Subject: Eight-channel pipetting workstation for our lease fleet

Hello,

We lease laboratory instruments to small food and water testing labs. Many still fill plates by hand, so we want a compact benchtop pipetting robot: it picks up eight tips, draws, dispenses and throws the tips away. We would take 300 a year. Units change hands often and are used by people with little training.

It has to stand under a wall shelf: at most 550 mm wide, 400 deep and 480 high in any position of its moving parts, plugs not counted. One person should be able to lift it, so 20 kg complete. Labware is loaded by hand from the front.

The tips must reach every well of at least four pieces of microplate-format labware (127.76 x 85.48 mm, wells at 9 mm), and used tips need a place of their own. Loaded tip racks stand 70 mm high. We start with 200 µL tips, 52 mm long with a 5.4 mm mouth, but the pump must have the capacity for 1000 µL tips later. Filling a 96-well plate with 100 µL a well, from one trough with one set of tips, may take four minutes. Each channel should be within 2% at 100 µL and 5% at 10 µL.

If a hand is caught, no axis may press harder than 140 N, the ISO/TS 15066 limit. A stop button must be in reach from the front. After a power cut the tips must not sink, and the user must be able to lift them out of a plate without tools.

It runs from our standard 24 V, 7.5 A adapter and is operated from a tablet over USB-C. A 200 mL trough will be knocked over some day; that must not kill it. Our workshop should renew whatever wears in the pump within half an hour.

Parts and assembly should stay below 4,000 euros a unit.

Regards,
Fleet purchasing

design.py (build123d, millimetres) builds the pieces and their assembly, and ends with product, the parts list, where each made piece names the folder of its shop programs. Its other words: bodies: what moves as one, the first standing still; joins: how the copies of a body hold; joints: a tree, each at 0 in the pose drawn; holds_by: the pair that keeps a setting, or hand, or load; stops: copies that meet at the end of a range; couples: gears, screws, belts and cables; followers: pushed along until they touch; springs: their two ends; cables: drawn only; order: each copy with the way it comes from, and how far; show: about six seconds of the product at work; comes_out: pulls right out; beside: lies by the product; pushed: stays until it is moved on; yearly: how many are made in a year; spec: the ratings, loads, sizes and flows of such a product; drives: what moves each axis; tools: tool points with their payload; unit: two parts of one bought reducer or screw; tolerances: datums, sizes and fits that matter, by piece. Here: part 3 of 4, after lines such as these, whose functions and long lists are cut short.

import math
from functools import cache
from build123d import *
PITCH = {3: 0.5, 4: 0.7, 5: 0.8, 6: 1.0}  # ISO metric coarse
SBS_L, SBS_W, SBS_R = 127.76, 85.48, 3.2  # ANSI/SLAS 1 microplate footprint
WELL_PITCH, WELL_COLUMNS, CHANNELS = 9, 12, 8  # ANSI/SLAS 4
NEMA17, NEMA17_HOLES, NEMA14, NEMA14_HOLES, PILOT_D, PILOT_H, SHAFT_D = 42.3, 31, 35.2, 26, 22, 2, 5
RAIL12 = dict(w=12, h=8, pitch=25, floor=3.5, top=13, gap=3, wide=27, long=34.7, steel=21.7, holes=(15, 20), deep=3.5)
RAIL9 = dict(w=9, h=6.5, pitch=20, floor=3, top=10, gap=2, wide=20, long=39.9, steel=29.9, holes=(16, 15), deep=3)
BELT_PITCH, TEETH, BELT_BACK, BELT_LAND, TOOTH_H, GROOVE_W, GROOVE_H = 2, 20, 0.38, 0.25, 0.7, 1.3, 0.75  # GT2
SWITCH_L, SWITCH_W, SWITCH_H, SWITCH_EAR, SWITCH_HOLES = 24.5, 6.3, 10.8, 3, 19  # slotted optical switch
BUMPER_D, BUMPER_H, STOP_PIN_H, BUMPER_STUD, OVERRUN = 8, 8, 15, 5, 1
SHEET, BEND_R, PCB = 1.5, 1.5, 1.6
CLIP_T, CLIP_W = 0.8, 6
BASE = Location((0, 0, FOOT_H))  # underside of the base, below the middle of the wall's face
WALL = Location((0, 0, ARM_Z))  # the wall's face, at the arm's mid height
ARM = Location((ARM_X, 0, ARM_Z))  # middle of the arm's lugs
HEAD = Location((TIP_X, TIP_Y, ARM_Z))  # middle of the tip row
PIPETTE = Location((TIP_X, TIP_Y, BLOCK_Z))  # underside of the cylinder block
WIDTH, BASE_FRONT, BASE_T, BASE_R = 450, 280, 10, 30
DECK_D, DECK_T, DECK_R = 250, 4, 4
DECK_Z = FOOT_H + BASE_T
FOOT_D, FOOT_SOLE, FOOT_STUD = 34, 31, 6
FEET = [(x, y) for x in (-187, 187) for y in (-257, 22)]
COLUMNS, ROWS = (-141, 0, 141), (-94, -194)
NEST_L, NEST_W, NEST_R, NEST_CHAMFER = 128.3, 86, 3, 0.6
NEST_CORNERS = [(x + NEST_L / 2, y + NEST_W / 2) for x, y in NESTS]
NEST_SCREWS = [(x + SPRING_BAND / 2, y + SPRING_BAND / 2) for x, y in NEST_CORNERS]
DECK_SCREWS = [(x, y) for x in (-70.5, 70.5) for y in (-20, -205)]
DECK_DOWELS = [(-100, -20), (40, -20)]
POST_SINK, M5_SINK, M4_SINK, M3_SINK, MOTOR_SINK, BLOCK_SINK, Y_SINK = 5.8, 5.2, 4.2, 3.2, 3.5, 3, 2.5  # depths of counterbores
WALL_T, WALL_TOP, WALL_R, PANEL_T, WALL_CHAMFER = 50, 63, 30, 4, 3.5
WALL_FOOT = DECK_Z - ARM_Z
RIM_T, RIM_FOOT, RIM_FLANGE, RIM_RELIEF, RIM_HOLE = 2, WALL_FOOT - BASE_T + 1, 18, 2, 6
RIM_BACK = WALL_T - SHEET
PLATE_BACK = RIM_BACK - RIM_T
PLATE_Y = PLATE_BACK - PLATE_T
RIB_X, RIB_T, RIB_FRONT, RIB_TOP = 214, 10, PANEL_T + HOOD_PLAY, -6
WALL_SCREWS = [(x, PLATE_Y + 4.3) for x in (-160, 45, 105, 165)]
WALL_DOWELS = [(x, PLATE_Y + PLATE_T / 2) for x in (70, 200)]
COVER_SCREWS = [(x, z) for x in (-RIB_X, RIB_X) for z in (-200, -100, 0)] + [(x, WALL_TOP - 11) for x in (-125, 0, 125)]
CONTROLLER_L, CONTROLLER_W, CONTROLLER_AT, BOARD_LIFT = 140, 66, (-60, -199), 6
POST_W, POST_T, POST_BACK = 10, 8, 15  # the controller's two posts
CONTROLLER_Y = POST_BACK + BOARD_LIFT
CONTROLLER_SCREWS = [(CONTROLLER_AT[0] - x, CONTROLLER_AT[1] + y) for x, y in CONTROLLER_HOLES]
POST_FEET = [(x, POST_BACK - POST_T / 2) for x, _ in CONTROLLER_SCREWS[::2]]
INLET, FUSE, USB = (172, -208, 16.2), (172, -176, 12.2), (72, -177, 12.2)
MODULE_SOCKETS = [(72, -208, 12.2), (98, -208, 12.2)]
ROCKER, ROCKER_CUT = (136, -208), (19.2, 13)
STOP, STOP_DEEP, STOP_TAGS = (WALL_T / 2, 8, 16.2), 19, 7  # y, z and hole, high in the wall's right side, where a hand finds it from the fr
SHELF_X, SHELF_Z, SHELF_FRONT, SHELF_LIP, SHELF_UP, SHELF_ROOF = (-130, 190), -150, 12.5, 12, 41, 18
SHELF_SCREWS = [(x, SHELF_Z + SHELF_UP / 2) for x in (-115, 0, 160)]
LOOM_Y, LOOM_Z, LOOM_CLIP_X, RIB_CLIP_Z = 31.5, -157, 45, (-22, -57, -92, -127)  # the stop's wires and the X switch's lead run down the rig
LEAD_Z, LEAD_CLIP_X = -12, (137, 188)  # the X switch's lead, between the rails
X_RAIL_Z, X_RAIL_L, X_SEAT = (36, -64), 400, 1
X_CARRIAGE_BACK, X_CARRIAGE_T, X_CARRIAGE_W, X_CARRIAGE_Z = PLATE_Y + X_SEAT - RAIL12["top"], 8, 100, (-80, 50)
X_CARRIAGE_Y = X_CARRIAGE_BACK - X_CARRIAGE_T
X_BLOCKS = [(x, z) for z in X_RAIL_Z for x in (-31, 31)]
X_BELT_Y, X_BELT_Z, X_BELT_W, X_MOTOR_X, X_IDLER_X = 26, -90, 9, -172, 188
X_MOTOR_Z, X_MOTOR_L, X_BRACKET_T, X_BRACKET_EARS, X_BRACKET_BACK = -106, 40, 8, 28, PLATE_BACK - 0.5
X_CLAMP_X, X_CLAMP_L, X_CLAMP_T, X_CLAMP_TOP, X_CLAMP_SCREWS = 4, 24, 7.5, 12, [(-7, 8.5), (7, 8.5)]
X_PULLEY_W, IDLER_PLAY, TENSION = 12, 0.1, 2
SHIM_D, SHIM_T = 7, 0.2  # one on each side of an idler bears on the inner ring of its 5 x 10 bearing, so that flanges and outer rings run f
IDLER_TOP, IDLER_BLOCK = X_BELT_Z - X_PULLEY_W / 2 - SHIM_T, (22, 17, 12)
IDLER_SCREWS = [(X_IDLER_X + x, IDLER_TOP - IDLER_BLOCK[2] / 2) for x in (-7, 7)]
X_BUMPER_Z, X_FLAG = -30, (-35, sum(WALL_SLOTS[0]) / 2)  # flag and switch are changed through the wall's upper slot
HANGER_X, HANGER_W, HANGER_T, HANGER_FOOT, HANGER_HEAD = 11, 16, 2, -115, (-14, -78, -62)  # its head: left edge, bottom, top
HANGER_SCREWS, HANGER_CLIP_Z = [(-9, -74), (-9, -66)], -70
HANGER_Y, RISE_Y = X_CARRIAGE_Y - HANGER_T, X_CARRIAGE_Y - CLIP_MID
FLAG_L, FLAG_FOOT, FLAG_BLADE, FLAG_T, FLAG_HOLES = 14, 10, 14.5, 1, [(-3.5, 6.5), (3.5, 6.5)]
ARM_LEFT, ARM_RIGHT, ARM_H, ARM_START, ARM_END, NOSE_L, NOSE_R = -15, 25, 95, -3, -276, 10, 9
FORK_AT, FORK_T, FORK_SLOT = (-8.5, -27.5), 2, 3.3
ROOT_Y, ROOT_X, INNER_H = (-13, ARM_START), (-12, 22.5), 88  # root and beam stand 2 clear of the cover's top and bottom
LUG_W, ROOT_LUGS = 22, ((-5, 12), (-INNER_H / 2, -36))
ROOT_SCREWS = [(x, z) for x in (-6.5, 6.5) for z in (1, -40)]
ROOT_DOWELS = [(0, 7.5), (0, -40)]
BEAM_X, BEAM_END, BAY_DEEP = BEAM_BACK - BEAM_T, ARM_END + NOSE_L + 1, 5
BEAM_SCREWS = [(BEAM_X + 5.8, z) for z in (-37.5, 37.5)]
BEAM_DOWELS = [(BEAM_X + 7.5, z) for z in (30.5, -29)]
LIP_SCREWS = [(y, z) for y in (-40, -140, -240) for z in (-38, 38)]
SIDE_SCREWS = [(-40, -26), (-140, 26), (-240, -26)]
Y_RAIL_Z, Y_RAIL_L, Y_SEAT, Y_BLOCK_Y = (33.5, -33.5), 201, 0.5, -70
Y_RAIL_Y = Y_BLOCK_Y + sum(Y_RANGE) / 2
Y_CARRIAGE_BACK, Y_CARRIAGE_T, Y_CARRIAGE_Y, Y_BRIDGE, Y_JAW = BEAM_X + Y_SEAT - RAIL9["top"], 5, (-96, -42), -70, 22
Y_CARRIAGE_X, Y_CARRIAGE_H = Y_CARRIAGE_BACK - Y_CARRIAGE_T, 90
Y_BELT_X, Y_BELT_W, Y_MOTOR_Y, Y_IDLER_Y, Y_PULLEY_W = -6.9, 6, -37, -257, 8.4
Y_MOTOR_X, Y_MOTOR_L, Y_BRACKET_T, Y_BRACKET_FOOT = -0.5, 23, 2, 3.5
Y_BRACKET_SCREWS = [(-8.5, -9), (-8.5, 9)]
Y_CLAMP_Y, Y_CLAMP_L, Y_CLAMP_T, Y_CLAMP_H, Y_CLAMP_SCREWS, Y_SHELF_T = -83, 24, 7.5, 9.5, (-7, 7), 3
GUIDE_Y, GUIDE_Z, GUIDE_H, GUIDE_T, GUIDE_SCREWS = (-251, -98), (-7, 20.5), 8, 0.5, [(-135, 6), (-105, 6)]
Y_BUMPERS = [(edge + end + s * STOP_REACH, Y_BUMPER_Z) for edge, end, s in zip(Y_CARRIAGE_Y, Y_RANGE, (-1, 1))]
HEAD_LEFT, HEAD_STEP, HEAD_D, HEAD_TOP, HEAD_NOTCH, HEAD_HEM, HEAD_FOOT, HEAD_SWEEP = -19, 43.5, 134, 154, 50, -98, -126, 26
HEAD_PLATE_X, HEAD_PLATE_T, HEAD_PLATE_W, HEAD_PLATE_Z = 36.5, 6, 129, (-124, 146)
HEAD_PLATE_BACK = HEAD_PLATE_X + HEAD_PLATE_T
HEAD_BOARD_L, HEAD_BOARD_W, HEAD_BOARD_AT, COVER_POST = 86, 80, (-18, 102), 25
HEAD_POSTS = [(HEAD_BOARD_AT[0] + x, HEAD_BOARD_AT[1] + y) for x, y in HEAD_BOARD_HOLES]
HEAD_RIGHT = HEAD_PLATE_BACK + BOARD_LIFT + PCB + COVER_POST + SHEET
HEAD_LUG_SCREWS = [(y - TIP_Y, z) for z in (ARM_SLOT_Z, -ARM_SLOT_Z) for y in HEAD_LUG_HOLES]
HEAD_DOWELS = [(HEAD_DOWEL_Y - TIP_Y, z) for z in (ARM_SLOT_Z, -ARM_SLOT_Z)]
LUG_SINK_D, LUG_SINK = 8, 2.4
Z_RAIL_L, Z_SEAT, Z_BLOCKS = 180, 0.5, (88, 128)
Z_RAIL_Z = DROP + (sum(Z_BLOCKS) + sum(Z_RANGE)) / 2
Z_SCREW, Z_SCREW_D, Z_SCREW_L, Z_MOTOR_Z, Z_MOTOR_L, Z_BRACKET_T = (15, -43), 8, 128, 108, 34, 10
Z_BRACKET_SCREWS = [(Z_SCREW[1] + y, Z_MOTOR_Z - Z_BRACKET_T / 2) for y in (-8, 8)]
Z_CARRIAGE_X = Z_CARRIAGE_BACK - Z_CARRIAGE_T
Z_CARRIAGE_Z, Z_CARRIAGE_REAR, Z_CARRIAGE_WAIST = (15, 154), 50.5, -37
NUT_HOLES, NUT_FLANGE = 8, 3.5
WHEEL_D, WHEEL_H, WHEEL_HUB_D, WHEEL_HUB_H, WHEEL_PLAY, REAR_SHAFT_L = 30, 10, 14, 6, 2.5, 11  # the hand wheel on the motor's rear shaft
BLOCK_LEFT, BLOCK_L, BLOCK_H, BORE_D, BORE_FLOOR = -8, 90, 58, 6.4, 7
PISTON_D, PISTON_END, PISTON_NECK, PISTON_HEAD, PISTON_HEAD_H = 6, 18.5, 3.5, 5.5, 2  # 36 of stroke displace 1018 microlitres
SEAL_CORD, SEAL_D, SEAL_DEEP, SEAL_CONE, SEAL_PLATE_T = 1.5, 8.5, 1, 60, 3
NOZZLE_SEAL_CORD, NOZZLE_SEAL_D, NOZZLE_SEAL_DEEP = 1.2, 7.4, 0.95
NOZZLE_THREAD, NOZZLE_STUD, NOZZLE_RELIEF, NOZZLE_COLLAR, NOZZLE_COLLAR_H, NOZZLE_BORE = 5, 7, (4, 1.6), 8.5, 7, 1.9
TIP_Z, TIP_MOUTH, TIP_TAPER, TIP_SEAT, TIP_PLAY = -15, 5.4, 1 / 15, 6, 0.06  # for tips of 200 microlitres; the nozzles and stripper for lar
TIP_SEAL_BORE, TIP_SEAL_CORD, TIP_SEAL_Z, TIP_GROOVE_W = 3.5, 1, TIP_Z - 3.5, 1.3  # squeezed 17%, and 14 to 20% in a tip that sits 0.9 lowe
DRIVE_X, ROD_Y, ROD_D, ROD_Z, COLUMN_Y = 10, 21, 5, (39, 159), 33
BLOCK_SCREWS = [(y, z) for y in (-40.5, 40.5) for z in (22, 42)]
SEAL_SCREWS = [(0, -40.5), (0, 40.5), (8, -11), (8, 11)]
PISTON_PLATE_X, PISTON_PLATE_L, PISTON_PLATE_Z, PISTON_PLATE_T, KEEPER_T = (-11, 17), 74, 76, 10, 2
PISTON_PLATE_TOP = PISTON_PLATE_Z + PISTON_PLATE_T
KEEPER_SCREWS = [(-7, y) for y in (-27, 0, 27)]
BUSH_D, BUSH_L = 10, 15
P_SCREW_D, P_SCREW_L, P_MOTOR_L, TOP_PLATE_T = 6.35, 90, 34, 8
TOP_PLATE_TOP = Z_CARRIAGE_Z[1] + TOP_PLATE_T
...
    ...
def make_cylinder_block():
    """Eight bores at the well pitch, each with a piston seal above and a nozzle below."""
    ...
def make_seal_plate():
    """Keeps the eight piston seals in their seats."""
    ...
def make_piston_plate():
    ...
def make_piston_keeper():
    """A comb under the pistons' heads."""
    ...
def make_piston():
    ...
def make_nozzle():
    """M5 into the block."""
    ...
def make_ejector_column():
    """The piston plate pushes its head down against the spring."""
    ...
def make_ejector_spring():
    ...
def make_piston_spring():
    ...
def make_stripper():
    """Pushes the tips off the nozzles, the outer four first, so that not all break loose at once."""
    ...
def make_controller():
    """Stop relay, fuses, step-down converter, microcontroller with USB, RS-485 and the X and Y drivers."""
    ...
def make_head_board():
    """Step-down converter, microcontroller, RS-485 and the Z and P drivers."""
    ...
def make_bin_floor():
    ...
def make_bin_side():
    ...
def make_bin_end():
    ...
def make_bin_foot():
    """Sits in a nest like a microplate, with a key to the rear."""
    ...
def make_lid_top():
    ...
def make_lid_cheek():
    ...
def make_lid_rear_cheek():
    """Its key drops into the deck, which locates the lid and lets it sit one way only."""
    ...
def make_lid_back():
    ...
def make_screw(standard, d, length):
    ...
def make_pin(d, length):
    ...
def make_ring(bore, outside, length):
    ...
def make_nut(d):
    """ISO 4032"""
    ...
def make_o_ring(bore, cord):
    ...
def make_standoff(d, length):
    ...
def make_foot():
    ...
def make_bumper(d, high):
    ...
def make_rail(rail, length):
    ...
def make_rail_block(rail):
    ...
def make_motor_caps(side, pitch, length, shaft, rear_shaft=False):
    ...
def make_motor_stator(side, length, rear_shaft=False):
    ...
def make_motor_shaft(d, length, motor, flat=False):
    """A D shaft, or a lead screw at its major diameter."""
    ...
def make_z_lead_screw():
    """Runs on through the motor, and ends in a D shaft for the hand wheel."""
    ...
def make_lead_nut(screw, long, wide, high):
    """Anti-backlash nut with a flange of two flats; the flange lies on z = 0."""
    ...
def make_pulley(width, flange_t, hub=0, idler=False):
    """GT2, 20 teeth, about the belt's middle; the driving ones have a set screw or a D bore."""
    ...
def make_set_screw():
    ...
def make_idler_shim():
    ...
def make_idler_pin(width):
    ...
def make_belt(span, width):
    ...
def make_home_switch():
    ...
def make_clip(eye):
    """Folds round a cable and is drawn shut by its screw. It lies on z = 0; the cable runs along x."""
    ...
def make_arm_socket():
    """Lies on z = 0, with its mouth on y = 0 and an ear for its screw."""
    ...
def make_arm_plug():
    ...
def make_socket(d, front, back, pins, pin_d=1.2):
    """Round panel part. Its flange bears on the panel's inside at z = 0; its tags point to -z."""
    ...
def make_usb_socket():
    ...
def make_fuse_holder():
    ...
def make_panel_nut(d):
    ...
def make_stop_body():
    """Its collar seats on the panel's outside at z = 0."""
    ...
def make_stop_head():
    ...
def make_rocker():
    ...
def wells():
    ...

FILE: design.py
def make_tip():
    """200 microlitres; its mouth lies on z = 0."""
    with BuildPart() as tip:
        add(turned((TIP_MOUTH, 0), (TIP_COLLAR, 0), (TIP_COLLAR - 0.6, -TIP_COLLAR_H), (5.4, -TIP_COLLAR_H), (4, -28), (1.2, -TIP_L), (0.5, -TIP_L), (3.2, -28),
                   (TIP_MOUTH - TIP_COLLAR_H * TIP_TAPER, -TIP_COLLAR_H)))
    return tip.part


def make_racked_tips():
    tip = turned((TIP_MOUTH, TIP_COLLAR_H), (TIP_COLLAR, TIP_COLLAR_H), (TIP_COLLAR - 0.6, 0), (5.4, 0), (1.2, TIP_COLLAR_H - TIP_L), (0.5, TIP_COLLAR_H - TIP_L))
    with BuildPart() as tips:
        with wells():
            add(tip)
    return tips.part


def make_tip_rack():
    with BuildPart() as rack:
        with BuildSketch():
            RectangleRounded(SBS_L, SBS_W, SBS_R)
        with BuildSketch(Plane.XY.offset(RACK_STEP)):
            RectangleRounded(SBS_L - 0.6, SBS_W - 0.6, SBS_R - 0.3)
        loft()
        with BuildSketch(Plane.XY.offset(RACK_STEP)):
            RectangleRounded(SBS_L - 2.6, SBS_W - 2.6, 2)
        extrude(amount=RACK_H - RACK_STEP)
        slab(4 - SBS_L / 2, SBS_L / 2 - 4, 4 - SBS_W / 2, SBS_W / 2 - 4, 0, RACK_H - 2, Mode.SUBTRACT)
        with Locations((0, 0, RACK_H)), wells():
            Hole(2.8, 2)
    return rack.part


def make_microplate():
    with BuildPart() as plate:
        with BuildSketch():
            RectangleRounded(SBS_L, SBS_W, SBS_R)
        extrude(amount=PLATE_SKIRT)
        slab(1.5 - SBS_L / 2, SBS_L / 2 - 1.5, 1.5 - SBS_W / 2, SBS_W / 2 - 1.5, 0, PLATE_SKIRT - 1, Mode.SUBTRACT)
        with Locations((0, 0, PLATE_H)), wells():
            add(through(8.2, PLATE_H - 2))
            add(through(7, PLATE_H - 3), mode=Mode.SUBTRACT)
    return plate.part


def make_samples():
    with BuildPart() as drops:
        with wells():
            Cylinder(3.5, 7, align=(Align.CENTER, Align.CENTER, Align.MIN))
    return drops.part


def make_trough():
    with BuildPart() as trough:
        with BuildSketch():
            RectangleRounded(SBS_L, SBS_W, SBS_R)
        extrude(amount=TROUGH_SKIRT)
        slab(1.5 - SBS_L / 2, SBS_L / 2 - 1.5, 1.5 - SBS_W / 2, SBS_W / 2 - 1.5, 0, TROUGH_SKIRT - 1, Mode.SUBTRACT)
        slab(-TROUGH_L / 2, TROUGH_L / 2, 2.5 - SBS_W / 2, SBS_W / 2 - 2.5, 2, TROUGH_H)
        slab(1.2 - TROUGH_L / 2, TROUGH_L / 2 - 1.2, 3.7 - SBS_W / 2, SBS_W / 2 - 3.7, 3, TROUGH_H, Mode.SUBTRACT)
    return trough.part


def make_tablet():
    """Its lower rear edge lies on the x axis, and the screen looks up."""
    with BuildPart() as tablet:
        with BuildSketch():
            patch(-TABLET_W / 2, TABLET_W / 2, 0, TABLET_H, 5)
        extrude(amount=TABLET_T)
        slab(BEZEL - TABLET_W / 2, TABLET_W / 2 - BEZEL, BEZEL + 8, TABLET_H - BEZEL + 2, TABLET_T - 1, TABLET_T, Mode.SUBTRACT)
    return tablet.part


def make_screen():
    with BuildPart() as screen:
        slab(BEZEL - TABLET_W / 2, TABLET_W / 2 - BEZEL, BEZEL + 8, TABLET_H - BEZEL + 2, TABLET_T - 1, TABLET_T)
    return screen.part


def leaning(along, out):
    """(y, z) of a point on the tablet, from its foot."""
    a = math.radians(TABLET_LEAN)
    return along * math.sin(a) - out * math.cos(a), along * math.cos(a) + out * math.sin(a)


def make_kickstand():
    top, low = leaning(TABLET_H / 2, 0), leaning(TABLET_H / 2 - 3, 0)
    with BuildPart() as stand:
        with BuildSketch(Plane.YZ):
            Polygon(low, (2 * low[0], 0), (2 * top[0], 0), top, align=None)
        extrude(amount=TABLET_W / 2 - 2, both=True)
    return stand.part


def make_keyboard():
    """The cover's rear edge is folded up against the tablet's bezel."""
    hinge, crest = leaning(8, TABLET_T), leaning(13, TABLET_T)
    slope = math.degrees(math.atan2(crest[1] - KEYBOARD_T, KEYBOARD_D + crest[0]))
    with BuildPart() as keyboard:
        with BuildSketch(Plane.YZ):
            Polygon((-KEYBOARD_D, 0), (-KEYBOARD_D + 12, 0), hinge, crest, (-KEYBOARD_D, KEYBOARD_T), align=None)
        extrude(amount=TABLET_W / 2, both=True)
        with BuildSketch(Plane(Pos(0, -KEYBOARD_D, KEYBOARD_T) * Rot(slope, 0, 0))):
            with Locations((0, 98)), GridLocations(14, 14, 14, 6):
                Rectangle(12, 12)
            patch(-35, 35, 10, 48, 2)
        extrude(amount=0.8, both=True)
    return keyboard.part


# ================================================================ screws: standard, size, length, datum, the way the head looks, its seat, spots
# Medium thread lock goes on every screw of the arm and head, and on the bumpers, idler pins, set screws and shelf clip.
CAP, BUTTON, FLAT = "ISO4762", "ISO7380", "ISO10642"
CLIP_TAB = 2 * CLIP_T
SCREWS = {
    "Wall screw": (CAP, 5, 16, BASE, "-z", M5_SINK, WALL_SCREWS + RIB_FEET),
    "Deck screw": (FLAT, 3, 10, BASE, "+z", BASE_T + DECK_T, DECK_SCREWS),
    "Controller post screw": (CAP, 4, 10, BASE, "-z", POST_SINK, POST_FEET),
    "Nest screw": (FLAT, 3, 10, BASE, "+z", BASE_T + DECK_T, NEST_SCREWS),
    "Rib screw": (CAP, 5, 16, WALL, "+y", PLATE_BACK - M5_SINK, RIB_SCREWS),
    "X rail screw": (CAP, 3, 8, WALL, "-y", PLATE_Y + X_SEAT - RAIL12["floor"], X_RAIL_SCREWS),
    "X bracket screw": (BUTTON, 3, 8, WALL, "+y", X_BRACKET_BACK, X_BRACKET_SCREWS),
    "X tensioner screw": (CAP, 4, 10, WALL, "+y", PLATE_BACK - M5_SINK, IDLER_SCREWS),
    "X motor screw": (CAP, 3, 8, WALL, "+z", X_MOTOR_Z + X_BRACKET_T - MOTOR_SINK, X_MOTOR_SCREWS),
    "X switch screw": (CAP, 3, 8, WALL, "-y", PLATE_Y - SWITCH_EAR, spots_of(X_SWITCH_AT, EARS, "-y")),
    "Shelf screw": (BUTTON, 3, 6, WALL, "-y", PLATE_Y - SHEET, SHELF_SCREWS),

    "Shelf clip screw": (BUTTON, 3, 8, WALL, "+z", SHELF_Z + CLIP_TAB, SHELF_CLIP_SCREW),
    "Lead clip screw": (BUTTON, 3, 6, WALL, "-y", PLATE_Y - CLIP_TAB, LEAD_CLIP_SCREWS),
    "Rib clip screw": (BUTTON, 3, 6, WALL, "-x", RIB_X - RIB_T / 2 - CLIP_TAB, RIB_CLIP_SCREWS),
    "Loom clip screw": (BUTTON, 3, 6, WALL, "-y", PLATE_Y - CLIP_TAB, LOOM_CLIP_SCREW),
    "Controller screw": (BUTTON, 3, 6, WALL, "+y", CONTROLLER_Y + PCB, CONTROLLER_SCREWS),
    "Rear cover screw": (BUTTON, 3, 8, WALL, "+y", WALL_T, COVER_SCREWS),
    "X block screw": (CAP, 3, 8, ARM, "-y", X_CARRIAGE_Y + BLOCK_SINK, X_BLOCK_SCREWS),
    "X clamp screw": (BUTTON, 3, 8, ARM, "+y", X_JAW_Y + X_CLAMP_T, X_CLAMP_SPOTS),
    "X flag screw": (CAP, 3, 6, ARM, "-y", X_CARRIAGE_Y - FLAG_T, spots_of(X_FLAG_AT, FLAG_HOLES, "-y")),
    "Hanger screw": (BUTTON, 3, 8, ARM, "-y", HANGER_Y, HANGER_SCREWS),
    "X clip screw": (BUTTON, 3, 8, ARM, "-z", HANGER_FOOT - CLIP_TAB, X_CLIP_SCREW),
    "Hanger clip screw": (BUTTON, 3, 8, ARM, "-y", HANGER_Y - CLIP_TAB, HANGER_CLIP_SCREW),
    "Root clip screw": (BUTTON, 3, 6, ARM, "+z", ROOT_LUGS[0][1] + CLIP_TAB, ROOT_CLIP_SCREW),
    "Arm socket screw": (BUTTON, 3, 6, ARM, "-y", X_CARRIAGE_Y - CLIP_TAB, ARM_SOCKET_SCREW),
    "Root screw": (CAP, 4, 12, ARM, "+y", X_CARRIAGE_BACK - M4_SINK, ROOT_SCREWS),
    "Beam screw": (CAP, 5, 16, ARM, "+y", ROOT_Y[1] - M5_SINK, BEAM_SCREWS),
    "Y bracket screw": (CAP, 3, 8, ARM, "-y", ROOT_Y[0] - Y_BRACKET_FOOT, Y_BRACKET_SCREWS),
    "Y motor screw": (CAP, 3, 6, ARM, "-x", Y_MOTOR_X - Y_BRACKET_T, Y_MOTOR_SCREWS),
    "Y rail screw": (CAP, 3, 8, ARM, "-x", BEAM_X + Y_SEAT - RAIL9["floor"], Y_RAIL_SCREWS),
    "Y switch screw": (BUTTON, 3, 8, ARM, "-x", BEAM_X + BAY_DEEP - SWITCH_EAR, spots_of(Y_SWITCH_AT, EARS, "-x")),
    "Guide screw": (BUTTON, 3, 6, ARM, "-x", BEAM_X - GUIDE_T, GUIDE_SCREWS),
    "Y clip screw": (BUTTON, 3, 8, ARM, "-x", BEAM_X - GUIDE_T - CLIP_TAB, Y_CLIP_SCREW),
    "Arm cover screw": (BUTTON, 3, 6, ARM, "+x", ARM_RIGHT, LIP_SCREWS),
    "Arm side screw": (BUTTON, 3, 6, ARM, "+x", ARM_RIGHT, SIDE_SCREWS),
    "Y block screw": (BUTTON, 3, 5, ARM, "-x", Y_CARRIAGE_X + Y_SINK, Y_BLOCK_SCREWS),
    "Y clamp screw": (BUTTON, 3, 12, ARM, "-x", Y_CARRIAGE_X - Y_CLAMP_T, Y_CLAMP_SPOTS),
    "Y flag screw": (CAP, 3, 6, ARM, "-x", Y_CARRIAGE_X - FLAG_T, spots_of(Y_FLAG_AT, FLAG_HOLES, "-x")),
    "Bus clip screw": (BUTTON, 3, 6, ARM, "+x", Y_CARRIAGE_BACK + CLIP_TAB, BUS_CLIP_SCREW),
    "Lug screw": (BUTTON, 4, 12, HEAD, "-x", HEAD_PLATE_X + LUG_SINK, HEAD_LUG_SCREWS),
    "Head clip screw": (BUTTON, 3, 6, HEAD, "+x", HEAD_PLATE_BACK + CLIP_TAB, HEAD_CLIP_SCREW),
    "Z rail screw": (CAP, 3, 8, HEAD, "-x", HEAD_PLATE_X + Z_SEAT - RAIL12["floor"], Z_RAIL_SCREWS),
    "Z bracket screw": (BUTTON, 4, 12, HEAD, "+x", HEAD_PLATE_BACK, Z_BRACKET_SCREWS),
    "Z motor screw": (CAP, 3, 10, HEAD, "-z", Z_MOTOR_Z - Z_BRACKET_T + MOTOR_SINK, Z_MOTOR_SCREWS),
    "Z switch screw": (CAP, 3, 8, HEAD, "-x", HEAD_PLATE_X - SWITCH_EAR, spots_of(Z_SWITCH_AT, EARS, "-x")),
    "Post clip screw": (BUTTON, 3, 6, HEAD, "-x", HEAD_PLATE_X - CLIP_POST - CLIP_TAB, Z_POST_SCREW),
    "Head cover screw": (BUTTON, 3, 6, HEAD, "+x", HEAD_RIGHT, HEAD_POSTS),
    "Z block screw": (CAP, 3, 6, PIPETTE, "-x", Z_CARRIAGE_X + BLOCK_SINK, Z_BLOCK_SCREWS),
    "Cylinder block screw": (CAP, 4, 30, PIPETTE, "-x", BLOCK_LEFT, BLOCK_SCREWS),
    "Seal plate screw": (BUTTON, 3, 8, PIPETTE, "+z", BLOCK_H + SEAL_PLATE_T, SEAL_SCREWS),
    "Top plate screw": (CAP, 3, 10, PIPETTE, "+z", TOP_PLATE_TOP - M3_SINK, TOP_SCREWS),
    "P motor screw": (CAP, 3, 8, PIPETTE, "-z", Z_CARRIAGE_Z[1] + MOTOR_SINK, P_MOTOR_SCREWS),
    "Z nut screw": (CAP, 3, 8, PIPETTE, "-z", Z_CARRIAGE_Z[1] + MOTOR_SINK, Z_NUT_SCREWS),
    "P switch screw": (CAP, 3, 8, PIPETTE, "-x", Z_CARRIAGE_X - SWITCH_EAR, spots_of(P_SWITCH_AT, EARS, "-x")),
    "Z flag screw": (CAP, 3, 6, PIPETTE, "-x", Z_CARRIAGE_X - FLAG_T, spots_of(Z_FLAG_AT, FLAG_HOLES, "-x")),
    "Z clip screw": (BUTTON, 3, 6, PIPETTE, "+y", Z_EAR[1] + CLIP_TAB, Z_CLIP_SCREW),
    "P nut screw": (CAP, 3, 10, PIPETTE, "-z", PISTON_PLATE_Z + M3_SINK, P_NUT_SCREWS),
    "Keeper screw": (BUTTON, 3, 8, PIPETTE, "-z", PISTON_PLATE_Z - KEEPER_T, KEEPER_SCREWS),
    "P flag screw": (CAP, 3, 6, PIPETTE, "+z", PISTON_PLATE_TOP + FLAG_T, spots_of(P_FLAG_AT, FLAG_HOLES, "+z")),
    "Stripper screw": (FLAT, 3, 12, PIPETTE, "-z", STRIPPER_Z, COLUMN_SPOTS),
}


def screws(name):
    standard, d, length, datum, way, seat, spots = SCREWS[name]
    return copies(make_screw(standard, d, length), datum, on(way, seat, spots))


def copies(piece, datum, places):
    return [datum * place * piece for place in places]


X_SPAN, Y_SPAN = X_IDLER_X - X_MOTOR_X, Y_MOTOR_Y - Y_IDLER_Y
X_MOTOR = WALL * Pos(X_MOTOR_X, X_BELT_Y, X_MOTOR_Z)
X_BELT = WALL * Pos(X_MOTOR_X, X_BELT_Y, X_BELT_Z)
Y_MOTOR = ARM * frame((Y_MOTOR_X, Y_MOTOR_Y, 0), "-x", "-y")
Y_BELT = ARM * frame((Y_BELT_X, Y_MOTOR_Y, 0), "-x", "-y")
Z_MOTOR = HEAD * frame((*Z_SCREW, Z_MOTOR_Z), "-z")
Z_WHEEL = HEAD * Pos(*Z_SCREW, HEAD_TOP - WHEEL_H)
P_MOTOR = PIPETTE * frame((DRIVE_X, 0, TOP_PLATE_TOP), "-z")
CONTROLLER = WALL * frame((CONTROLLER_AT[0], CONTROLLER_Y, CONTROLLER_AT[1]), "+y", "-x")
HEAD_BOARD = HEAD * frame((HEAD_PLATE_BACK + BOARD_LIFT, *HEAD_BOARD_AT), "+x", "+y")
STOP_AT = WALL * frame((WIDTH / 2, *STOP[:2]), "+x", "+z")
TABLET = Pos(*TABLET_AT, 0)
X_HUB, Y_POST, NUT_H, BIN_X = 7, 14, 15, -(WASTE_T + WASTE_PLAY) / 2
SEATED = ((SBS_L - NEST_L) / 2, (SBS_W - NEST_W) / 2)  # labware stands in the nest's front left corner


def nest(column, line, z=0):
    return Pos(COLUMNS[column] + SEATED[0], ROWS[line] + SEATED[1], DECK_Z + z)


def panel(part, y=RIM_BACK):
    return WALL * frame((part[0], y, part[1]), "+y")


if __name__ == "__main__":
    flag, switch, bumper, rail_block, y_block = make_flag(), make_home_switch(), make_bumper(5, STOP_PIN_H), make_rail_block(RAIL12), make_rail_block(RAIL9)
    small_dowel, base_dowel, small_nut, clip_nut = make_pin(3, 10), make_pin(4, 10), make_panel_nut(12), make_nut(3)
    x_clip, y_clip, loom_clip = make_clip(X_EYE), make_clip(Y_EYE), make_clip(LOOM_EYE)
    assembly = Compound(children=[
        BASE * make_base_plate(),  # Base plate-1
        *copies(make_foot(), BASE, on("+z", 0, FEET)),  # Foot
        *copies(base_dowel, BASE, on("+z", BASE_T - 6, DECK_DOWELS)),  # Deck dowel
        *copies(base_dowel, WALL, on("-z", WALL_FOOT + 5.5, WALL_DOWELS)),  # Wall dowel
        Pos(0, 0, DECK_Z) * make_deck_plate(),  # Deck plate-1
        *copies(make_nest_spring(), BASE, on("+z", BASE_T, NEST_CORNERS)),  # Nest spring
        WALL * make_wall_plate(),  # Wall plate-1
        *copies(make_wall_rib(), WALL, [Pos(-RIB_X, 0, 0), Pos(RIB_X, 0, 0)]),  # Wall rib
        WALL * make_wall_panel(),  # Wall panel-1
        WALL * make_wall_rim(),  # Wall rim-1
        WALL * make_rear_cover(),  # Rear cover-1
        WALL * make_cable_shelf(),  # Cable shelf-1
        WALL * SHELF_CLIP_AT * x_clip,  # Shelf clip-1
        *copies(clip_nut, WALL, on("-z", SHELF_Z - SHEET, SHELF_CLIP_SCREW)),  # Shelf clip nut
        *copies(make_clip(LEAD_EYE), WALL, LEAD_CLIPS_AT),  # Lead clip
        *copies(loom_clip, WALL, RIB_CLIPS_AT),  # Rib clip
        WALL * LOOM_CLIP_AT * loom_clip,  # Loom clip-1
        *copies(make_controller_post(), WALL, on("+z", 0, POST_FEET)),  # Controller post
        *copies(make_standoff(3, BOARD_LIFT), WALL, on("+y", POST_BACK, CONTROLLER_SCREWS)),  # Controller standoff
        CONTROLLER * make_controller(),  # Controller-1
        panel(INLET) * make_socket(16, 11.5, 7.5, 2, 2),  # Power inlet-1
        panel(INLET, WALL_T) * make_panel_nut(16),  # Inlet nut-1
        *copies(make_socket(12, 9.5, 6.5, 4), Location(), [panel(part) for part in MODULE_SOCKETS]),  # Module socket
        panel(USB) * make_usb_socket(),  # USB socket-1
        panel(FUSE) * make_fuse_holder(),  # Fuse holder-1
        *[panel(part, WALL_T) * small_nut for part in (*MODULE_SOCKETS, USB, FUSE)],  # Socket nut
        panel(ROCKER, WALL_T) * make_rocker(),  # Power switch-1
        STOP_AT * make_stop_body(),  # Stop button-1
        STOP_AT * make_stop_head(),  # Stop button head-1
        STOP_AT * Pos(0, 0, -RIM_T - 2.5) * make_panel_nut(16),  # Stop button nut-1
        *copies(make_rail(RAIL12, X_RAIL_L), WALL, on("-y", PLATE_Y + X_SEAT, [(0, z) for z in X_RAIL_Z])),  # X rail
        *copies(make_bumper(3, BUMPER_H), WALL, [frame((s * (RIB_X - RIB_T / 2), X_CARRIAGE_Y + X_CARRIAGE_T / 2, X_BUMPER_Z), way) for s, way in ((-1, "+x"), (1, "-x"))]),  # X bumper
        WALL * X_SWITCH_AT * switch,  # X home switch-1
        WALL * make_x_motor_bracket(),  # X motor bracket-1
        X_MOTOR * make_motor_caps(NEMA17, NEMA17_HOLES, X_MOTOR_L, SHAFT_D),  # X motor-1
        X_MOTOR * make_motor_stator(NEMA17, X_MOTOR_L),  # X motor stator-1
        X_MOTOR * make_motor_shaft(SHAFT_D, 24, X_MOTOR_L, True),  # X motor shaft-1
        X_BELT * make_pulley(X_PULLEY_W, 1, X_HUB),  # X pulley-1
        X_BELT * frame((0, SHAFT_D / 2 + 4.5, -(X_PULLEY_W + X_HUB) / 2), "+y") * make_set_screw(),  # X set screw-1
        X_BELT * make_belt(X_SPAN, X_BELT_W),  # X belt-1
        WALL * make_x_idler_block(),  # X idler block-1
        X_BELT * Pos(X_SPAN, 0, 0) * make_pulley(X_PULLEY_W, 1, idler=True),  # X idler-1
        *copies(make_idler_shim(), X_BELT, [Pos(X_SPAN, 0, z) for z in (-X_PULLEY_W / 2 - SHIM_T, X_PULLEY_W / 2 + IDLER_PLAY)]),  # X idler shim
        WALL * Pos(X_IDLER_X, X_BELT_Y, IDLER_TOP) * make_idler_pin(X_PULLEY_W),  # X idler pin-1

        *copies(rail_block, ARM, on("-y", PLATE_Y + X_SEAT, X_BLOCKS)),  # X block
        ARM * make_x_carriage(),  # X carriage-1
        ARM * Pos(X_CLAMP_X, X_JAW_Y, X_BELT_Z) * make_x_belt_clamp(),  # X belt clamp-1
        ARM * X_FLAG_AT * flag,  # X flag-1
        ARM * make_ribbon_hanger(),  # Ribbon hanger-1
        ARM * X_CLIP_AT * x_clip,  # X clip-1
        *copies(clip_nut, ARM, on("+z", HANGER_FOOT + HANGER_T, X_CLIP_SCREW)),  # X clip nut
        ARM * HANGER_CLIP_AT * x_clip,  # Hanger clip-1
        ARM * ARM_PLUG_AT * make_arm_socket(),  # Arm socket-1
        ARM * ARM_PLUG_AT * make_arm_plug(),  # Arm plug-1
        ARM * make_arm_root(),  # Arm root-1
        ARM * ROOT_CLIP_AT * make_clip(ROOT_EYE),  # Root clip-1
        *copies(small_dowel, ARM, on("+y", X_CARRIAGE_Y - 5, ROOT_DOWELS)),  # Root dowel
        *copies(small_dowel, ARM, on("+y", ROOT_Y[0] - 6, BEAM_DOWELS)),  # Beam dowel
        *copies(small_dowel, ARM, on("-y", ROOT_Y[0] + 5, [FORK_AT])),  # Cover dowel
        ARM * make_arm_beam(),  # Arm beam-1
        *copies(make_rail(RAIL9, Y_RAIL_L), ARM, on("-x", BEAM_X + Y_SEAT, [(Y_RAIL_Y, z) for z in Y_RAIL_Z])),  # Y rail
        *copies(bumper, ARM, on("-x", BEAM_X, Y_BUMPERS)),  # Y bumper
        ARM * Y_SWITCH_AT * switch,  # Y home switch-1
        ARM * make_ribbon_guide(),  # Ribbon guide-1
        ARM * Y_CLIP_AT * y_clip,  # Y clip-1
        ARM * make_y_motor_bracket(),  # Y motor bracket-1
        Y_MOTOR * make_motor_caps(NEMA17, NEMA17_HOLES, Y_MOTOR_L, SHAFT_D),  # Y motor-1
        Y_MOTOR * make_motor_stator(NEMA17, Y_MOTOR_L),  # Y motor stator-1
        Y_MOTOR * make_motor_shaft(SHAFT_D, 11, Y_MOTOR_L, True),  # Y motor shaft-1
        Y_BELT * make_pulley(Y_PULLEY_W, 0.8),  # Y pulley-1
        Y_BELT * make_belt(Y_SPAN, Y_BELT_W),  # Y belt-1
        ARM * frame((BEAM_X, Y_IDLER_Y, 0), "-x") * make_standoff(4, Y_POST),  # Y idler post-1
        Y_BELT * Pos(Y_SPAN, 0, 0) * make_pulley(Y_PULLEY_W, 0.8, idler=True),  # Y idler-1
        *copies(make_idler_shim(), Y_BELT, [Pos(Y_SPAN, 0, z) for z in (-Y_PULLEY_W / 2 - SHIM_T, Y_PULLEY_W / 2 + IDLER_PLAY)]),  # Y idler shim
        ARM * frame((BEAM_X - Y_POST, Y_IDLER_Y, 0), "-x") * make_idler_pin(Y_PULLEY_W),  # Y idler pin-1
        ARM * make_arm_cover(),  # Arm cover-1
        *copies(make_cover_fork(), ARM, on("-y", ROOT_Y[0] - 1, [FORK_AT])),  # Cover fork
        ARM * make_arm_side(),  # Arm side-1
        ARM * make_arm_nose(),  # Arm nose-1

        *copies(y_block, ARM, on("-x", BEAM_X + Y_SEAT, [(Y_BLOCK_Y, z) for z in Y_RAIL_Z])),  # Y block
        ARM * make_y_carriage(),  # Y carriage-1
        ARM * frame((Y_CARRIAGE_X, Y_CLAMP_Y, Y_CLAMP_Z), "-x", "-y") * make_y_belt_clamp(),  # Y belt clamp-1
        ARM * Y_FLAG_AT * flag,  # Y flag-1
        ARM * BUS_CLIP_AT * y_clip,  # Bus clip-1
        *copies(small_dowel, HEAD, on("-x", HEAD_PLATE_BACK + 5, HEAD_DOWELS)),  # Head dowel
        HEAD * make_head_plate(),  # Head plate-1
        HEAD * frame((HEAD_PLATE_X + Z_SEAT, 0, Z_RAIL_Z), "-x", "+z") * make_rail(RAIL12, Z_RAIL_L),  # Z rail-1
        *copies(bumper, HEAD, on("-x", HEAD_PLATE_X, Z_BUMPERS)),  # Z bumper
        HEAD * Z_SWITCH_AT * switch,  # Z home switch-1
        *copies(make_standoff(3, CLIP_POST), HEAD, on("-x", HEAD_PLATE_X, Z_POST_SCREW)),  # Clip post
        HEAD * Z_POST_AT * make_clip(POST_EYE),  # Post clip-1
        HEAD * HEAD_CLIP_AT * make_clip(HEAD_EYE),  # Head clip-1
        HEAD * make_z_motor_bracket(),  # Z motor bracket-1
        Z_MOTOR * make_motor_caps(NEMA17, NEMA17_HOLES, Z_MOTOR_L, Z_SCREW_D, rear_shaft=True),  # Z motor-1
        Z_MOTOR * make_motor_stator(NEMA17, Z_MOTOR_L, rear_shaft=True),  # Z motor stator-1
        Z_MOTOR * make_z_lead_screw(),  # Z lead screw-1
        Z_WHEEL * make_z_hand_wheel(),  # Z hand wheel-1
        Z_WHEEL * frame((0, SHAFT_D / 2 + 4.5, WHEEL_HUB_H / 2), "+y") * make_set_screw(),  # Z set screw-1
        *copies(make_standoff(3, BOARD_LIFT), HEAD, on("+x", HEAD_PLATE_BACK, HEAD_POSTS)),  # Board standoff
        HEAD_BOARD * make_head_board(),  # Head board-1
        *copies(make_standoff(3, COVER_POST), HEAD, on("+x", HEAD_RIGHT - SHEET - COVER_POST, HEAD_POSTS)),  # Cover standoff
        HEAD * make_head_cover(),  # Head cover-1
        HEAD * make_head_cap(),  # Head cap-1

        *copies(rail_block, PIPETTE, [frame((HEAD_PLATE_X + Z_SEAT, 0, z), "-x", "+z") for z in Z_BLOCKS]),  # Z block
        PIPETTE * make_z_carriage(),  # Z carriage-1
        PIPETTE * Z_FLAG_AT * flag,  # Z flag-1
        PIPETTE * P_SWITCH_AT * switch,  # P home switch-1
        *copies(bumper, PIPETTE, on("-x", Z_CARRIAGE_X, P_BUMPER)),  # P bumper
        PIPETTE * make_top_plate(),  # Top plate-1
        PIPETTE * Z_CLIP_AT * make_clip(Z_EYE),  # Z clip-1
        PIPETTE * Pos(*Z_SCREW, TOP_PLATE_TOP) * make_lead_nut(Z_SCREW_D, 21.6, 14, NUT_H),  # Z nut-1
        P_MOTOR * make_motor_caps(NEMA14, NEMA14_HOLES, P_MOTOR_L, P_SCREW_D),  # P motor-1
        P_MOTOR * make_motor_stator(NEMA14, P_MOTOR_L),  # P motor stator-1
        P_MOTOR * make_motor_shaft(P_SCREW_D, P_SCREW_L, P_MOTOR_L),  # P lead screw-1
        PIPETTE * make_cylinder_block(),  # Cylinder block-1
        *copies(make_o_ring(PISTON_D, SEAL_CORD), PIPETTE, on("+z", BLOCK_H - SEAL_CORD / 2, CHANNEL_SPOTS)),  # Piston seal
        PIPETTE * Pos(0, 0, BLOCK_H) * make_seal_plate(),  # Seal plate-1
        *copies(make_o_ring(NOZZLE_SEAL_D - 2 * NOZZLE_SEAL_CORD, NOZZLE_SEAL_CORD), PIPETTE, on("+z", NOZZLE_SEAL_DEEP / 2, CHANNEL_SPOTS)),  # Nozzle seal
        *copies(make_nozzle(), PIPETTE, on("+z", 0, CHANNEL_SPOTS)),  # Nozzle

        *copies(make_o_ring(TIP_SEAL_BORE, TIP_SEAL_CORD), PIPETTE, on("+z", TIP_SEAL_Z, CHANNEL_SPOTS)),  # Tip seal
        *copies(make_pin(ROD_D, ROD_Z[1] - ROD_Z[0]), PIPETTE, on("+z", ROD_Z[0], ROD_SPOTS)),  # Guide rod
        *copies(make_ejector_spring(), PIPETTE, on("+z", SPRING_SEAT, COLUMN_SPOTS)),  # Ejector spring

        PIPETTE * make_piston_plate(),  # Piston plate-1
        *copies(make_ring(ROD_D + 0.04, BUSH_D, BUSH_L), PIPETTE, on("+z", PISTON_PLATE_Z, ROD_SPOTS)),  # Ball bush
        PIPETTE * frame((DRIVE_X, 0, PISTON_PLATE_TOP), "+z", "+y") * make_lead_nut(P_SCREW_D, 21.6, 12, NUT_H),  # P nut-1
        PIPETTE * P_FLAG_AT * make_p_flag(),  # P flag-1
        *copies(make_piston(), PIPETTE, on("+z", PISTON_END, CHANNEL_SPOTS)),  # Piston
        *copies(make_piston_spring(), PIPETTE, on("+z", PISTON_PLATE_Z + PISTON_HEAD_H, CHANNEL_SPOTS)),  # Piston spring
        PIPETTE * Pos(0, 0, PISTON_PLATE_Z - KEEPER_T) * make_piston_keeper(),  # Piston keeper-1
        *copies(make_ejector_column(), PIPETTE, on("+z", -NOZZLE_COLLAR_H, COLUMN_SPOTS)),  # Ejector column
        PIPETTE * Pos(0, 0, STRIPPER_Z) * make_stripper(),  # Stripper-1
        *copies(make_tip(), PIPETTE, on("+z", TIP_Z, CHANNEL_SPOTS)),  # Tip

        *copies(make_tip_rack(), Location(), [nest(0, 0), nest(0, 1)]),  # Tip rack
        *copies(make_racked_tips(), Location(), [nest(0, 0, RACK_H), nest(0, 1, RACK_H)]),  # Racked tips
        nest(1, 0) * make_trough(),  # Trough-1
        nest(1, 1) * make_microplate(),  # Microplate-1
        nest(1, 1, 3) * make_samples(),  # Samples-1
        *copies(make_bin_foot(), Location(), [nest(2, 0), nest(2, 1)]),  # Bin foot
        WASTE * Pos(BIN_X, 0, 0) * make_bin_floor(),  # Bin floor-1
        *copies(make_bin_side(), WASTE, on("+x", BIN_X - BIN_L / 2, [(0, BIN_H / 2)]) + on("+x", BIN_X + BIN_L / 2 - WASTE_T, [(0, BIN_H / 2)])),  # Bin side
        *copies(make_bin_end(), WASTE, on("-y", WASTE_T - BIN_W / 2, [(BIN_X, BIN_H / 2)]) + on("-y", BIN_W / 2, [(BIN_X, BIN_H / 2)])),  # Bin end
        WASTE * Pos(0, 0, WASTE_H - LID_T) * make_lid_top(),  # Lid top-1
        WASTE * frame((0, WASTE_T - WASTE_W / 2, 0), "-y") * make_lid_cheek(),  # Lid cheek-1
        WASTE * frame((0, WASTE_W / 2, 0), "-y") * make_lid_rear_cheek(),  # Lid rear cheek-1
        WASTE * frame((WASTE_L / 2 - WASTE_T, 0, (WASTE_H - LID_T) / 2), "+x") * make_lid_back(),  # Lid back-1
        TABLET * Rot(90 - TABLET_LEAN, 0, 0) * make_tablet(),  # Tablet-1
        TABLET * Rot(90 - TABLET_LEAN, 0, 0) * make_screen(),  # Tablet screen-1
        TABLET * make_kickstand(),  # Kickstand-1
        TABLET * make_keyboard(),  # Keyboard-1

        *screws("Wall screw"),  # Wall screw
        *screws("Deck screw"),  # Deck screw
        *screws("Controller post screw"),  # Controller post screw
        *screws("Nest screw"),  # Nest screw
        *screws("Rib screw"),  # Rib screw
        *screws("X rail screw"),  # X rail screw
        *screws("X bracket screw"),  # X bracket screw
        *screws("X tensioner screw"),  # X tensioner screw
        *screws("X motor screw"),  # X motor screw
        *screws("X switch screw"),  # X switch screw
        *screws("Shelf screw"),  # Shelf screw
        *screws("Shelf clip screw"),  # Shelf clip screw
        *screws("Lead clip screw"),  # Lead clip screw
        *screws("Rib clip screw"),  # Rib clip screw
        *screws("Loom clip screw"),  # Loom clip screw
        *screws("Controller screw"),  # Controller screw
        *screws("Rear cover screw"),  # Rear cover screw
        *screws("X block screw"),  # X block screw
        *screws("X clamp screw"),  # X clamp screw
        *screws("X flag screw"),  # X flag screw
        *screws("Hanger screw"),  # Hanger screw
        *screws("X clip screw"),  # X clip screw
        *screws("Hanger clip screw"),  # Hanger clip screw
        *screws("Root clip screw"),  # Root clip screw
        *screws("Arm socket screw"),  # Arm socket screw
        *screws("Root screw"),  # Root screw
        *screws("Beam screw"),  # Beam screw
        *screws("Y bracket screw"),  # Y bracket screw
        *screws("Y motor screw"),  # Y motor screw
        *screws("Y rail screw"),  # Y rail screw
        *screws("Y switch screw"),  # Y switch screw
        *screws("Guide screw"),  # Guide screw
        *screws("Y clip screw"),  # Y clip screw
        *screws("Arm cover screw"),  # Arm cover screw
        *screws("Arm side screw"),  # Arm side screw
        *screws("Y block screw"),  # Y block screw
        *screws("Y clamp screw"),  # Y clamp screw
        *screws("Y flag screw"),  # Y flag screw
        *screws("Bus clip screw"),  # Bus clip screw
        *screws("Lug screw"),  # Lug screw
        *screws("Head clip screw"),  # Head clip screw
        *screws("Z rail screw"),  # Z rail screw
        *screws("Z bracket screw"),  # Z bracket screw
        *screws("Z motor screw"),  # Z motor screw
        *screws("Z switch screw"),  # Z switch screw
        *screws("Post clip screw"),  # Post clip screw
        *screws("Head cover screw"),  # Head cover screw
        *screws("Z block screw"),  # Z block screw
        *screws("Cylinder block screw"),  # Cylinder block screw
        *screws("Seal plate screw"),  # Seal plate screw
        *screws("Top plate screw"),  # Top plate screw
        *screws("P motor screw"),  # P motor screw
        *screws("Z nut screw"),  # Z nut screw
        *screws("P switch screw"),  # P switch screw
        *screws("Z flag screw"),  # Z flag screw
        *screws("Z clip screw"),  # Z clip screw
        *screws("P nut screw"),  # P nut screw
        *screws("Keeper screw"),  # Keeper screw
        *screws("P flag screw"),  # P flag screw
        *screws("Stripper screw"),  # Stripper screw
    ])


# ================================================================ product
COUNTS = {"Foot": 4, "Deck dowel": 2, "Wall dowel": 2, "Nest spring": 6, "Wall rib": 2, "Controller post": 2, "Controller standoff": 4, "Module socket": 2, "Socket nut": 4, "X rail": 2, "X bumper": 2,
          "X block": 4, "Root dowel": 2, "Beam dowel": 2, "Y rail": 2, "Y bumper": 2, "Y block": 2, "Head dowel": 2, "Z bumper": 2, "Board standoff": 4, "Cover standoff": 4,
          "Z block": 2, "Guide rod": 2, "Ejector spring": 2, "Ball bush": 2, "Ejector column": 2, "Tip rack": 2, "Racked tips": 2, "Bin foot": 2,
          "Bin side": 2, "Bin end": 2, "X idler shim": 2, "Y idler shim": 2, "Lead clip": len(LEAD_CLIP_X), "Rib clip": len(RIB_CLIP_Z),
          **dict.fromkeys(("Piston seal", "Nozzle seal", "Nozzle", "Tip seal", "Piston", "Piston spring", "Tip"), CHANNELS),
          **{name: len(screw[-1]) for name, screw in SCREWS.items()}}


def every(*names):
    """All copies of the pieces named; a name with a number is that one copy."""
    return [copy for name in names for copy in ([name] if name[-1].isdigit() else [f"{name}-{k + 1}" for k in range(COUNTS.get(name, 1))])]


def at(datum, *p):
    return [round(c, 2) for c in (datum * Pos(*p)).position]


def thread(male, d, start, end, spots=((0, 0),), pitch=None):
    return [{"male": male, "d": d, "pitch": pitch or PITCH[d], "from": [*spot, start], "to": [*spot, end]} for spot in spots]


def made(name, material, finish, **more):
    return {name: {"folder": name.lower().replace(" ", "_"), "material": material, "finish": finish, **more}}


def bought(name, what, material, finish, grams, **more):
    return {name: {"bought": what, "material": material, "finish": finish, "grams": grams, **more}}


def motor(axis, what, pitch, grams, shaft, **more):
    return {**bought(f"{axis} motor", what, "die-cast aluminium", "aluminium", grams[0], threads=thread(False, 3, 0, -4.5, grid((0, 0), pitch, pitch))),
            **bought(f"{axis} motor stator", what, "laminated steel", "black paint", grams[1]),
            **bought(f"{axis} {shaft}", what, "stainless steel 303", "ground steel", grams[2], **more)}


def guide(axis, what, rail, grams, finish):
    return {**bought(f"{axis} rail", what, "stainless steel 420", finish, grams[0]),
            **bought(f"{axis} block", what, "stainless steel 420", finish, grams[1], threads=thread(False, 3, rail["top"], rail["top"] - rail["deep"], grid((0, 0), *rail["holes"])))}


def standoff(name, d, length, grams):
    return bought(name, f"male-female hexagon standoff M{d} x {length} + 6", "brass", "nickel", grams, threads=thread(True, d, 0, -6) + thread(False, d, length, length - min(length - 1, 7)))


ALUMINIUM, SHEET_ALUMINIUM, STAINLESS, STAINLESS_SHEET = "aluminium 6061-T6", "aluminium 5052-H32", "stainless steel 303", "stainless steel 304"
WHITE, BLACK, SILVER, FROSTED = "#f4f4f4 paint", "black anodised", "aluminium", "#dfe2ea plastic"
Z_UNIT = "lead screw stepper motor NEMA 17 x 34, 0.28 N m, 1.3 A, Tr8 x 2, 128 long, with rear shaft 5, preloaded thrust bearing pair and anti-backlash nut"
P_UNIT = "lead screw stepper motor NEMA 14 x 34, 0.18 N m, 0.8 A, 6.35 x 2.5 lead, 90 long, with anti-backlash nut"
Y_UNIT = "NEMA stepper motor 17, 42 x 23, 0.17 N m, 1 A, sold with a GT2 pulley of 20 teeth on its shaft"
STOP_UNIT, TABLET_UNIT = "emergency stop button 16 mm, 30 mm head, short body, twist release, 2 NC with positive opening, 3 A", "tablet computer with kickstand and keyboard cover"
PLUG_UNIT = "wire-to-wire connector pair, 2 x 6 poles at 2 mm pitch, 3 A, keyed and latching, with a mounting ear"
NUT_SPOTS = [(-NUT_HOLES, 0), (NUT_HOLES, 0)]
PIECES = [
    *[made(name, ALUMINIUM, SILVER) for name in ("Base plate", "Deck plate", "Controller post", "Seal plate", "Piston plate", "Stripper", "Z hand wheel")],
    made("Cylinder block", ALUMINIUM, SILVER, threads=thread(False, NOZZLE_THREAD, NOZZLE_SEAL_DEEP, BORE_FLOOR, CHANNEL_SPOTS)),
    *[made(name, ALUMINIUM, BLACK) for name in ("Wall plate", "Wall rib", "X motor bracket", "X idler block", "X carriage", "Arm root", "Arm beam", "Y motor bracket",
                                                "X belt clamp", "Y belt clamp", "Y carriage", "Head plate", "Z motor bracket", "Z carriage", "Top plate")],
    *[made(name, SHEET_ALUMINIUM, WHITE) for name in ("Wall panel", "Wall rim", "Rear cover", "Arm cover", "Cover fork", "Arm side", "Arm nose", "Head cover", "Head cap")],
    made("Cable shelf", SHEET_ALUMINIUM, SILVER),
    made("Ribbon hanger", SHEET_ALUMINIUM, SILVER),
    *[{f"{axis} flag": {"folder": "flag", "material": STAINLESS_SHEET, "finish": "stainless steel"}} for axis in "XYZ"],
    *[made(name, STAINLESS_SHEET, "stainless steel") for name in ("P flag", "Ribbon guide", "Piston keeper")],
    made("Piston", STAINLESS, "polished stainless steel"),
    made("Nozzle", STAINLESS, "stainless steel", threads=thread(True, NOZZLE_THREAD, NOZZLE_STUD, NOZZLE_RELIEF[1])),
    made("Ejector column", STAINLESS, "stainless steel"),
    *[made(name, STAINLESS_SHEET, "stainless steel") for name in ("Ejector spring", "Piston spring")],
    made("Nest spring", "acetal (POM)", "light grey plastic", flexible=True),
    made("Controller", "FR4", "green plastic"),
    made("Head board", "FR4", "green plastic"),
    *[made(name, "acrylic", FROSTED) for name in ("Bin foot", "Bin floor", "Bin side", "Bin end", "Lid top", "Lid cheek", "Lid rear cheek", "Lid back")],

    *[{name: {"bought": f"{standard} M{d}x{length}"}} for name, (standard, d, length, *_) in SCREWS.items()],
    dict.fromkeys(("Deck dowel", "Wall dowel"), {"bought": "ISO2338 4x10"}),
    dict.fromkeys(("X set screw", "Z set screw"), {"bought": "ISO4026 M3x5"}),
    dict.fromkeys(("Shelf clip nut", "X clip nut"), {"bought": "ISO4032 M3"}),
    dict.fromkeys(("Root dowel", "Beam dowel", "Cover dowel", "Head dowel"), {"bought": "ISO2338 3x10"}),
    bought("Foot", "rubber foot 34 x 18 with stud M5 x 6", "rubber", "black rubber", 24, threads=thread(True, 5, 0, FOOT_STUD)),
    bought("X bumper", "polyurethane bumper 8 x 8 with stud M3", "TPU", "black rubber", 1, threads=thread(True, 3, 0, -BUMPER_STUD)),
    *[bought(f"{axis} bumper", "steel stop pin 8 x 15 in a polyurethane sleeve, with collar and stud M5", "stainless steel 303", "black rubber", 4.5, threads=thread(True, 5, 0, -BUMPER_STUD))
      for axis in "YZP"],  # these are struck from the side
    *[bought(f"{axis} home switch", "slotted optical home switch, 3 mm slot, 5 V, with leads", "PC", "black plastic", 2) for axis in "XYZP"],
    guide("X", "profile rail and carriage miniature 12, standard, 400 long, 2.84 kN, two blocks", RAIL12, (260, 34), "ground steel"),
    guide("Y", "profile rail and carriage miniature 9, long, 201 long, 2.55 kN, black chrome", RAIL9, (76, 26), "blackened steel"),
    guide("Z", "profile rail and carriage miniature 12, standard, 180 long, 2.84 kN, two blocks", RAIL12, (117, 34), "ground steel"),
    motor("X", "NEMA stepper motor 17, 42 x 40, D shaft 5, 0.42 N m, 1.2 A", NEMA17_HOLES, (54, 220, 4), "motor shaft"),
    motor("Y", Y_UNIT, NEMA17_HOLES, (45, 100, 3), "motor shaft"),
    motor("Z", Z_UNIT, NEMA17_HOLES, (54, 165, 45), "lead screw"),
    motor("P", P_UNIT, NEMA14_HOLES, (36, 130, 20), "lead screw"),
    bought("Z nut", Z_UNIT, "phosphor bronze", "bronze", 12, threads=thread(False, 3, 0, NUT_FLANGE, NUT_SPOTS)),
    bought("P nut", P_UNIT, "phosphor bronze", "bronze", 11, threads=thread(False, 3, 0, NUT_FLANGE, NUT_SPOTS)),
    bought("X pulley", "timing pulley GT2, 20 teeth, 9 mm belt, bore 5", "aluminium", "aluminium", 7,
           threads=[{"male": False, "d": 3, "pitch": PITCH[3], "from": [0, 8, -(X_PULLEY_W + X_HUB) / 2], "to": [0, SHAFT_D / 2, -(X_PULLEY_W + X_HUB) / 2]}]),
    bought("Y pulley", Y_UNIT, "aluminium", "aluminium", 3),
    *[piece for axis, width, span in (("X", X_BELT_W, X_SPAN), ("Y", Y_BELT_W, Y_SPAN)) for piece in (
        bought(f"{axis} belt", f"timing belt GT2, {width} wide, {2 * (span + TEETH)} long", "rubber", "black rubber", round(span * width / 380), flexible=True),
        bought(f"{axis} idler", f"toothed idler pulley GT2, 20 teeth, {width} mm belt, on two ball bearings, bore 5", "aluminium", "aluminium", 5),
        bought(f"{axis} idler shim", f"shim washer {SHAFT_D} x {SHIM_D} x {SHIM_T}", "stainless steel 304", "stainless steel", 0.03),
        bought(f"{axis} idler pin", f"low-head shoulder screw 5, M4, for {width} mm belt", "stainless steel 303", "stainless steel", 3, threads=thread(True, 4, 0, -6)))],
    standoff("Y idler post", 4, Y_POST, 4), standoff("Controller standoff", 3, BOARD_LIFT, 1.3), standoff("Board standoff", 3, BOARD_LIFT, 1.3),
    standoff("Cover standoff", 3, COVER_POST, 5), standoff("Clip post", 3, CLIP_POST, 2.5),
    *[bought(name, f"nylon flat cable clamp, eye {eye[0]:.1f} x {eye[1]:.1f}, M3", "PA6", "black plastic", 0.3) for name, eye in
      (("Shelf clip", X_EYE), ("X clip", X_EYE), ("Hanger clip", X_EYE), ("Root clip", ROOT_EYE), ("Y clip", Y_EYE), ("Bus clip", Y_EYE), ("Head clip", HEAD_EYE), ("Post clip", POST_EYE), ("Z clip", Z_EYE),
       ("Lead clip", LEAD_EYE), ("Rib clip", LOOM_EYE), ("Loom clip", LOOM_EYE))],
    *[bought(name, PLUG_UNIT, "PA6", "black plastic", 1.5) for name in ("Arm socket", "Arm plug")],
    bought("Guide rod", "hardened and ground shaft 5 h6 x 120", "stainless steel 420", "ground steel", 18),
    bought("Ball bush", "linear ball bush 5 x 10 x 15, standard, 167 N", "bearing steel", "ground steel", 4),
    bought("Piston seal", "O-ring 6 x 1.5, FKM, 60 Shore A, with PFPE grease", "rubber FKM", "black rubber", 0.07),
    bought("Tip seal", "O-ring 3.5 x 1, FKM", "rubber FKM", "black rubber", 0.02),
    bought("Nozzle seal", "O-ring 5 x 1.2, FKM", "rubber FKM", "black rubber", 0.03),
    bought("Power inlet", "GX aviation connector, 16 mm panel socket, 2 pins, 24 V 7.5 A", "zinc", "nickel", 12, threads=thread(True, 16, 0, 11.5, pitch=1)),
    bought("Module socket", "GX aviation connector, 12 mm panel socket, 4 pins, 5 A", "zinc", "nickel", 6, threads=thread(True, 12, 0, 9.5, pitch=1)),
    bought("USB socket", "USB Type-C panel socket M12, device side with 5.1k on each CC pin, with lead to a 4-pole JST ZE plug", "zinc", "nickel", 8, threads=thread(True, 12, 0, 6, pitch=1)),
    bought("Fuse holder", "panel fuse holder M12 with fuse 5 x 20, 6.3 A quick", "PBT-GF30", "black plastic", 6, threads=thread(True, 12, 0, 6, pitch=1)),
    *[bought(name, f"panel nut M{d} x 1", "brass", "nickel", d / 10, threads=thread(False, d, 0, 2.5, pitch=1)) for name, d in (("Inlet nut", 16), ("Stop button nut", 16), ("Socket nut", 12))],
    bought("Power switch", "rectangular rocker switch 21 x 15, cut-out 19.2 x 13, 1-pole, 10 A", "PA6", "black plastic", 4),
    bought("Stop button", STOP_UNIT, "PA6", "yellow plastic", 8, threads=thread(True, 16, 0, -9, pitch=1)),
    bought("Stop button head", STOP_UNIT, "PA6", "red plastic", 6),
    bought("Tip", "pipette tip 200 microlitres", "PP", "#2aa9bd plastic", 0.3),
    bought("Racked tips", "96 pipette tips 200 microlitres", "PP", "#a9a9a9 plastic", 29, prop=True),
    bought("Tip rack", "tip rack for 96 tips, microplate footprint", "PP", "#262626 plastic", 85, prop=True),
    bought("Microplate", "96-well plate, microplate footprint", "PS", "clear", 55, prop=True),
    bought("Samples", "96 liquid samples", "water", "#2aa9bd plastic", 26, prop=True),
    bought("Trough", "reagent trough, microplate footprint", "PP", FROSTED, 45, prop=True),
    *[bought(name, TABLET_UNIT, "ABS", finish, grams, prop=True) for name, finish, grams in
      (("Tablet", "#222222 plastic", 380), ("Tablet screen", "#5b9be0 plastic", 60), ("Kickstand", "#222222 plastic", 50), ("Keyboard", "#66666b plastic", 200))],
]


def put(names, way=None, travel=30, **more):
    names = [names] if isinstance(names, str) else names
    return {"put": [c for n in names for c in ([n] if n[0] == "@" else every(n))], **({"from": WAYS[way], "travel": travel} if way else {}), **more}


def drive(*names):
    return [put(name, SCREWS[name][4], SCREWS[name][2] + 8) for name in names]


def group(name, way, travel, *steps):
    """Built aside and then put in from one way; without a way, travel is its path."""
    return [{"group": name, "steps": list(steps)}, put("@" + name, way, travel) if way else put("@" + name, path=travel)]


ORDER = [
    put("Base plate"), put("Foot", "-z"), put("Deck dowel", "+z"),
    *group("wall frame", "+z", 30,
           put("Wall plate"), put("Wall dowel", "-z"), put("X rail", "-y"), *drive("X rail screw"), put(["X block-2", "X block-4"], "+x", 70), put(["X block-1", "X block-3"], "-x", 370),
           *group("left rib", "-y", 40, put("Wall rib-1"), put("X bumper-1", "+x")),
           *group("right rib", "-y", 40, put("Wall rib-2"), put("X bumper-2", "-x"), put("Rib clip", "-x"), *drive("Rib clip screw")), *drive("Rib screw")),
    *drive("Wall screw"),
    put("X home switch", "-y"), *drive("X switch screw"), put(["Lead clip", "Loom clip"], "-y"), *drive("Lead clip screw", "Loom clip screw"),
    *group("x drive", "+y", 60, put(["X motor", "X motor stator", "X motor shaft"]), put("X pulley", "+z"), put("X set screw", "+y", 12), put("X motor bracket", "+z"), *drive("X motor screw")),
    *group("x tensioner", "-y", 40, put("X idler block"), put("X idler shim-1", "+z"), put("X idler", "+z"), put("X idler shim-2", "+z"), put("X idler pin", "+z")),
    *drive("X bracket screw", "X tensioner screw"),
    *group("x slide", "-y", 30, put("X carriage"), put("X belt clamp", "+y")), *drive("X block screw"), put("X belt", in_place="wound"), *drive("X clamp screw"),
    put("X flag", "-y"), *drive("X flag screw"), put(["Arm socket", "Arm plug"], "-y"), *drive("Arm socket screw"),
    *group("shelf", "-y", 40, put("Cable shelf"), put("Shelf clip", "+z"), *drive("Shelf clip screw"), put("Shelf clip nut", "-z")), *drive("Shelf screw"),
    *group("hanger", "-y", 40, put("Ribbon hanger"), put("X clip", "-z"), *drive("X clip screw"), put("X clip nut", "+z")), *drive("Hanger screw"), put("Hanger clip", "-y"), *drive("Hanger clip screw"),
    put("Controller post", "-y"), *drive("Controller post screw"), put("Controller standoff", "+y", 50),
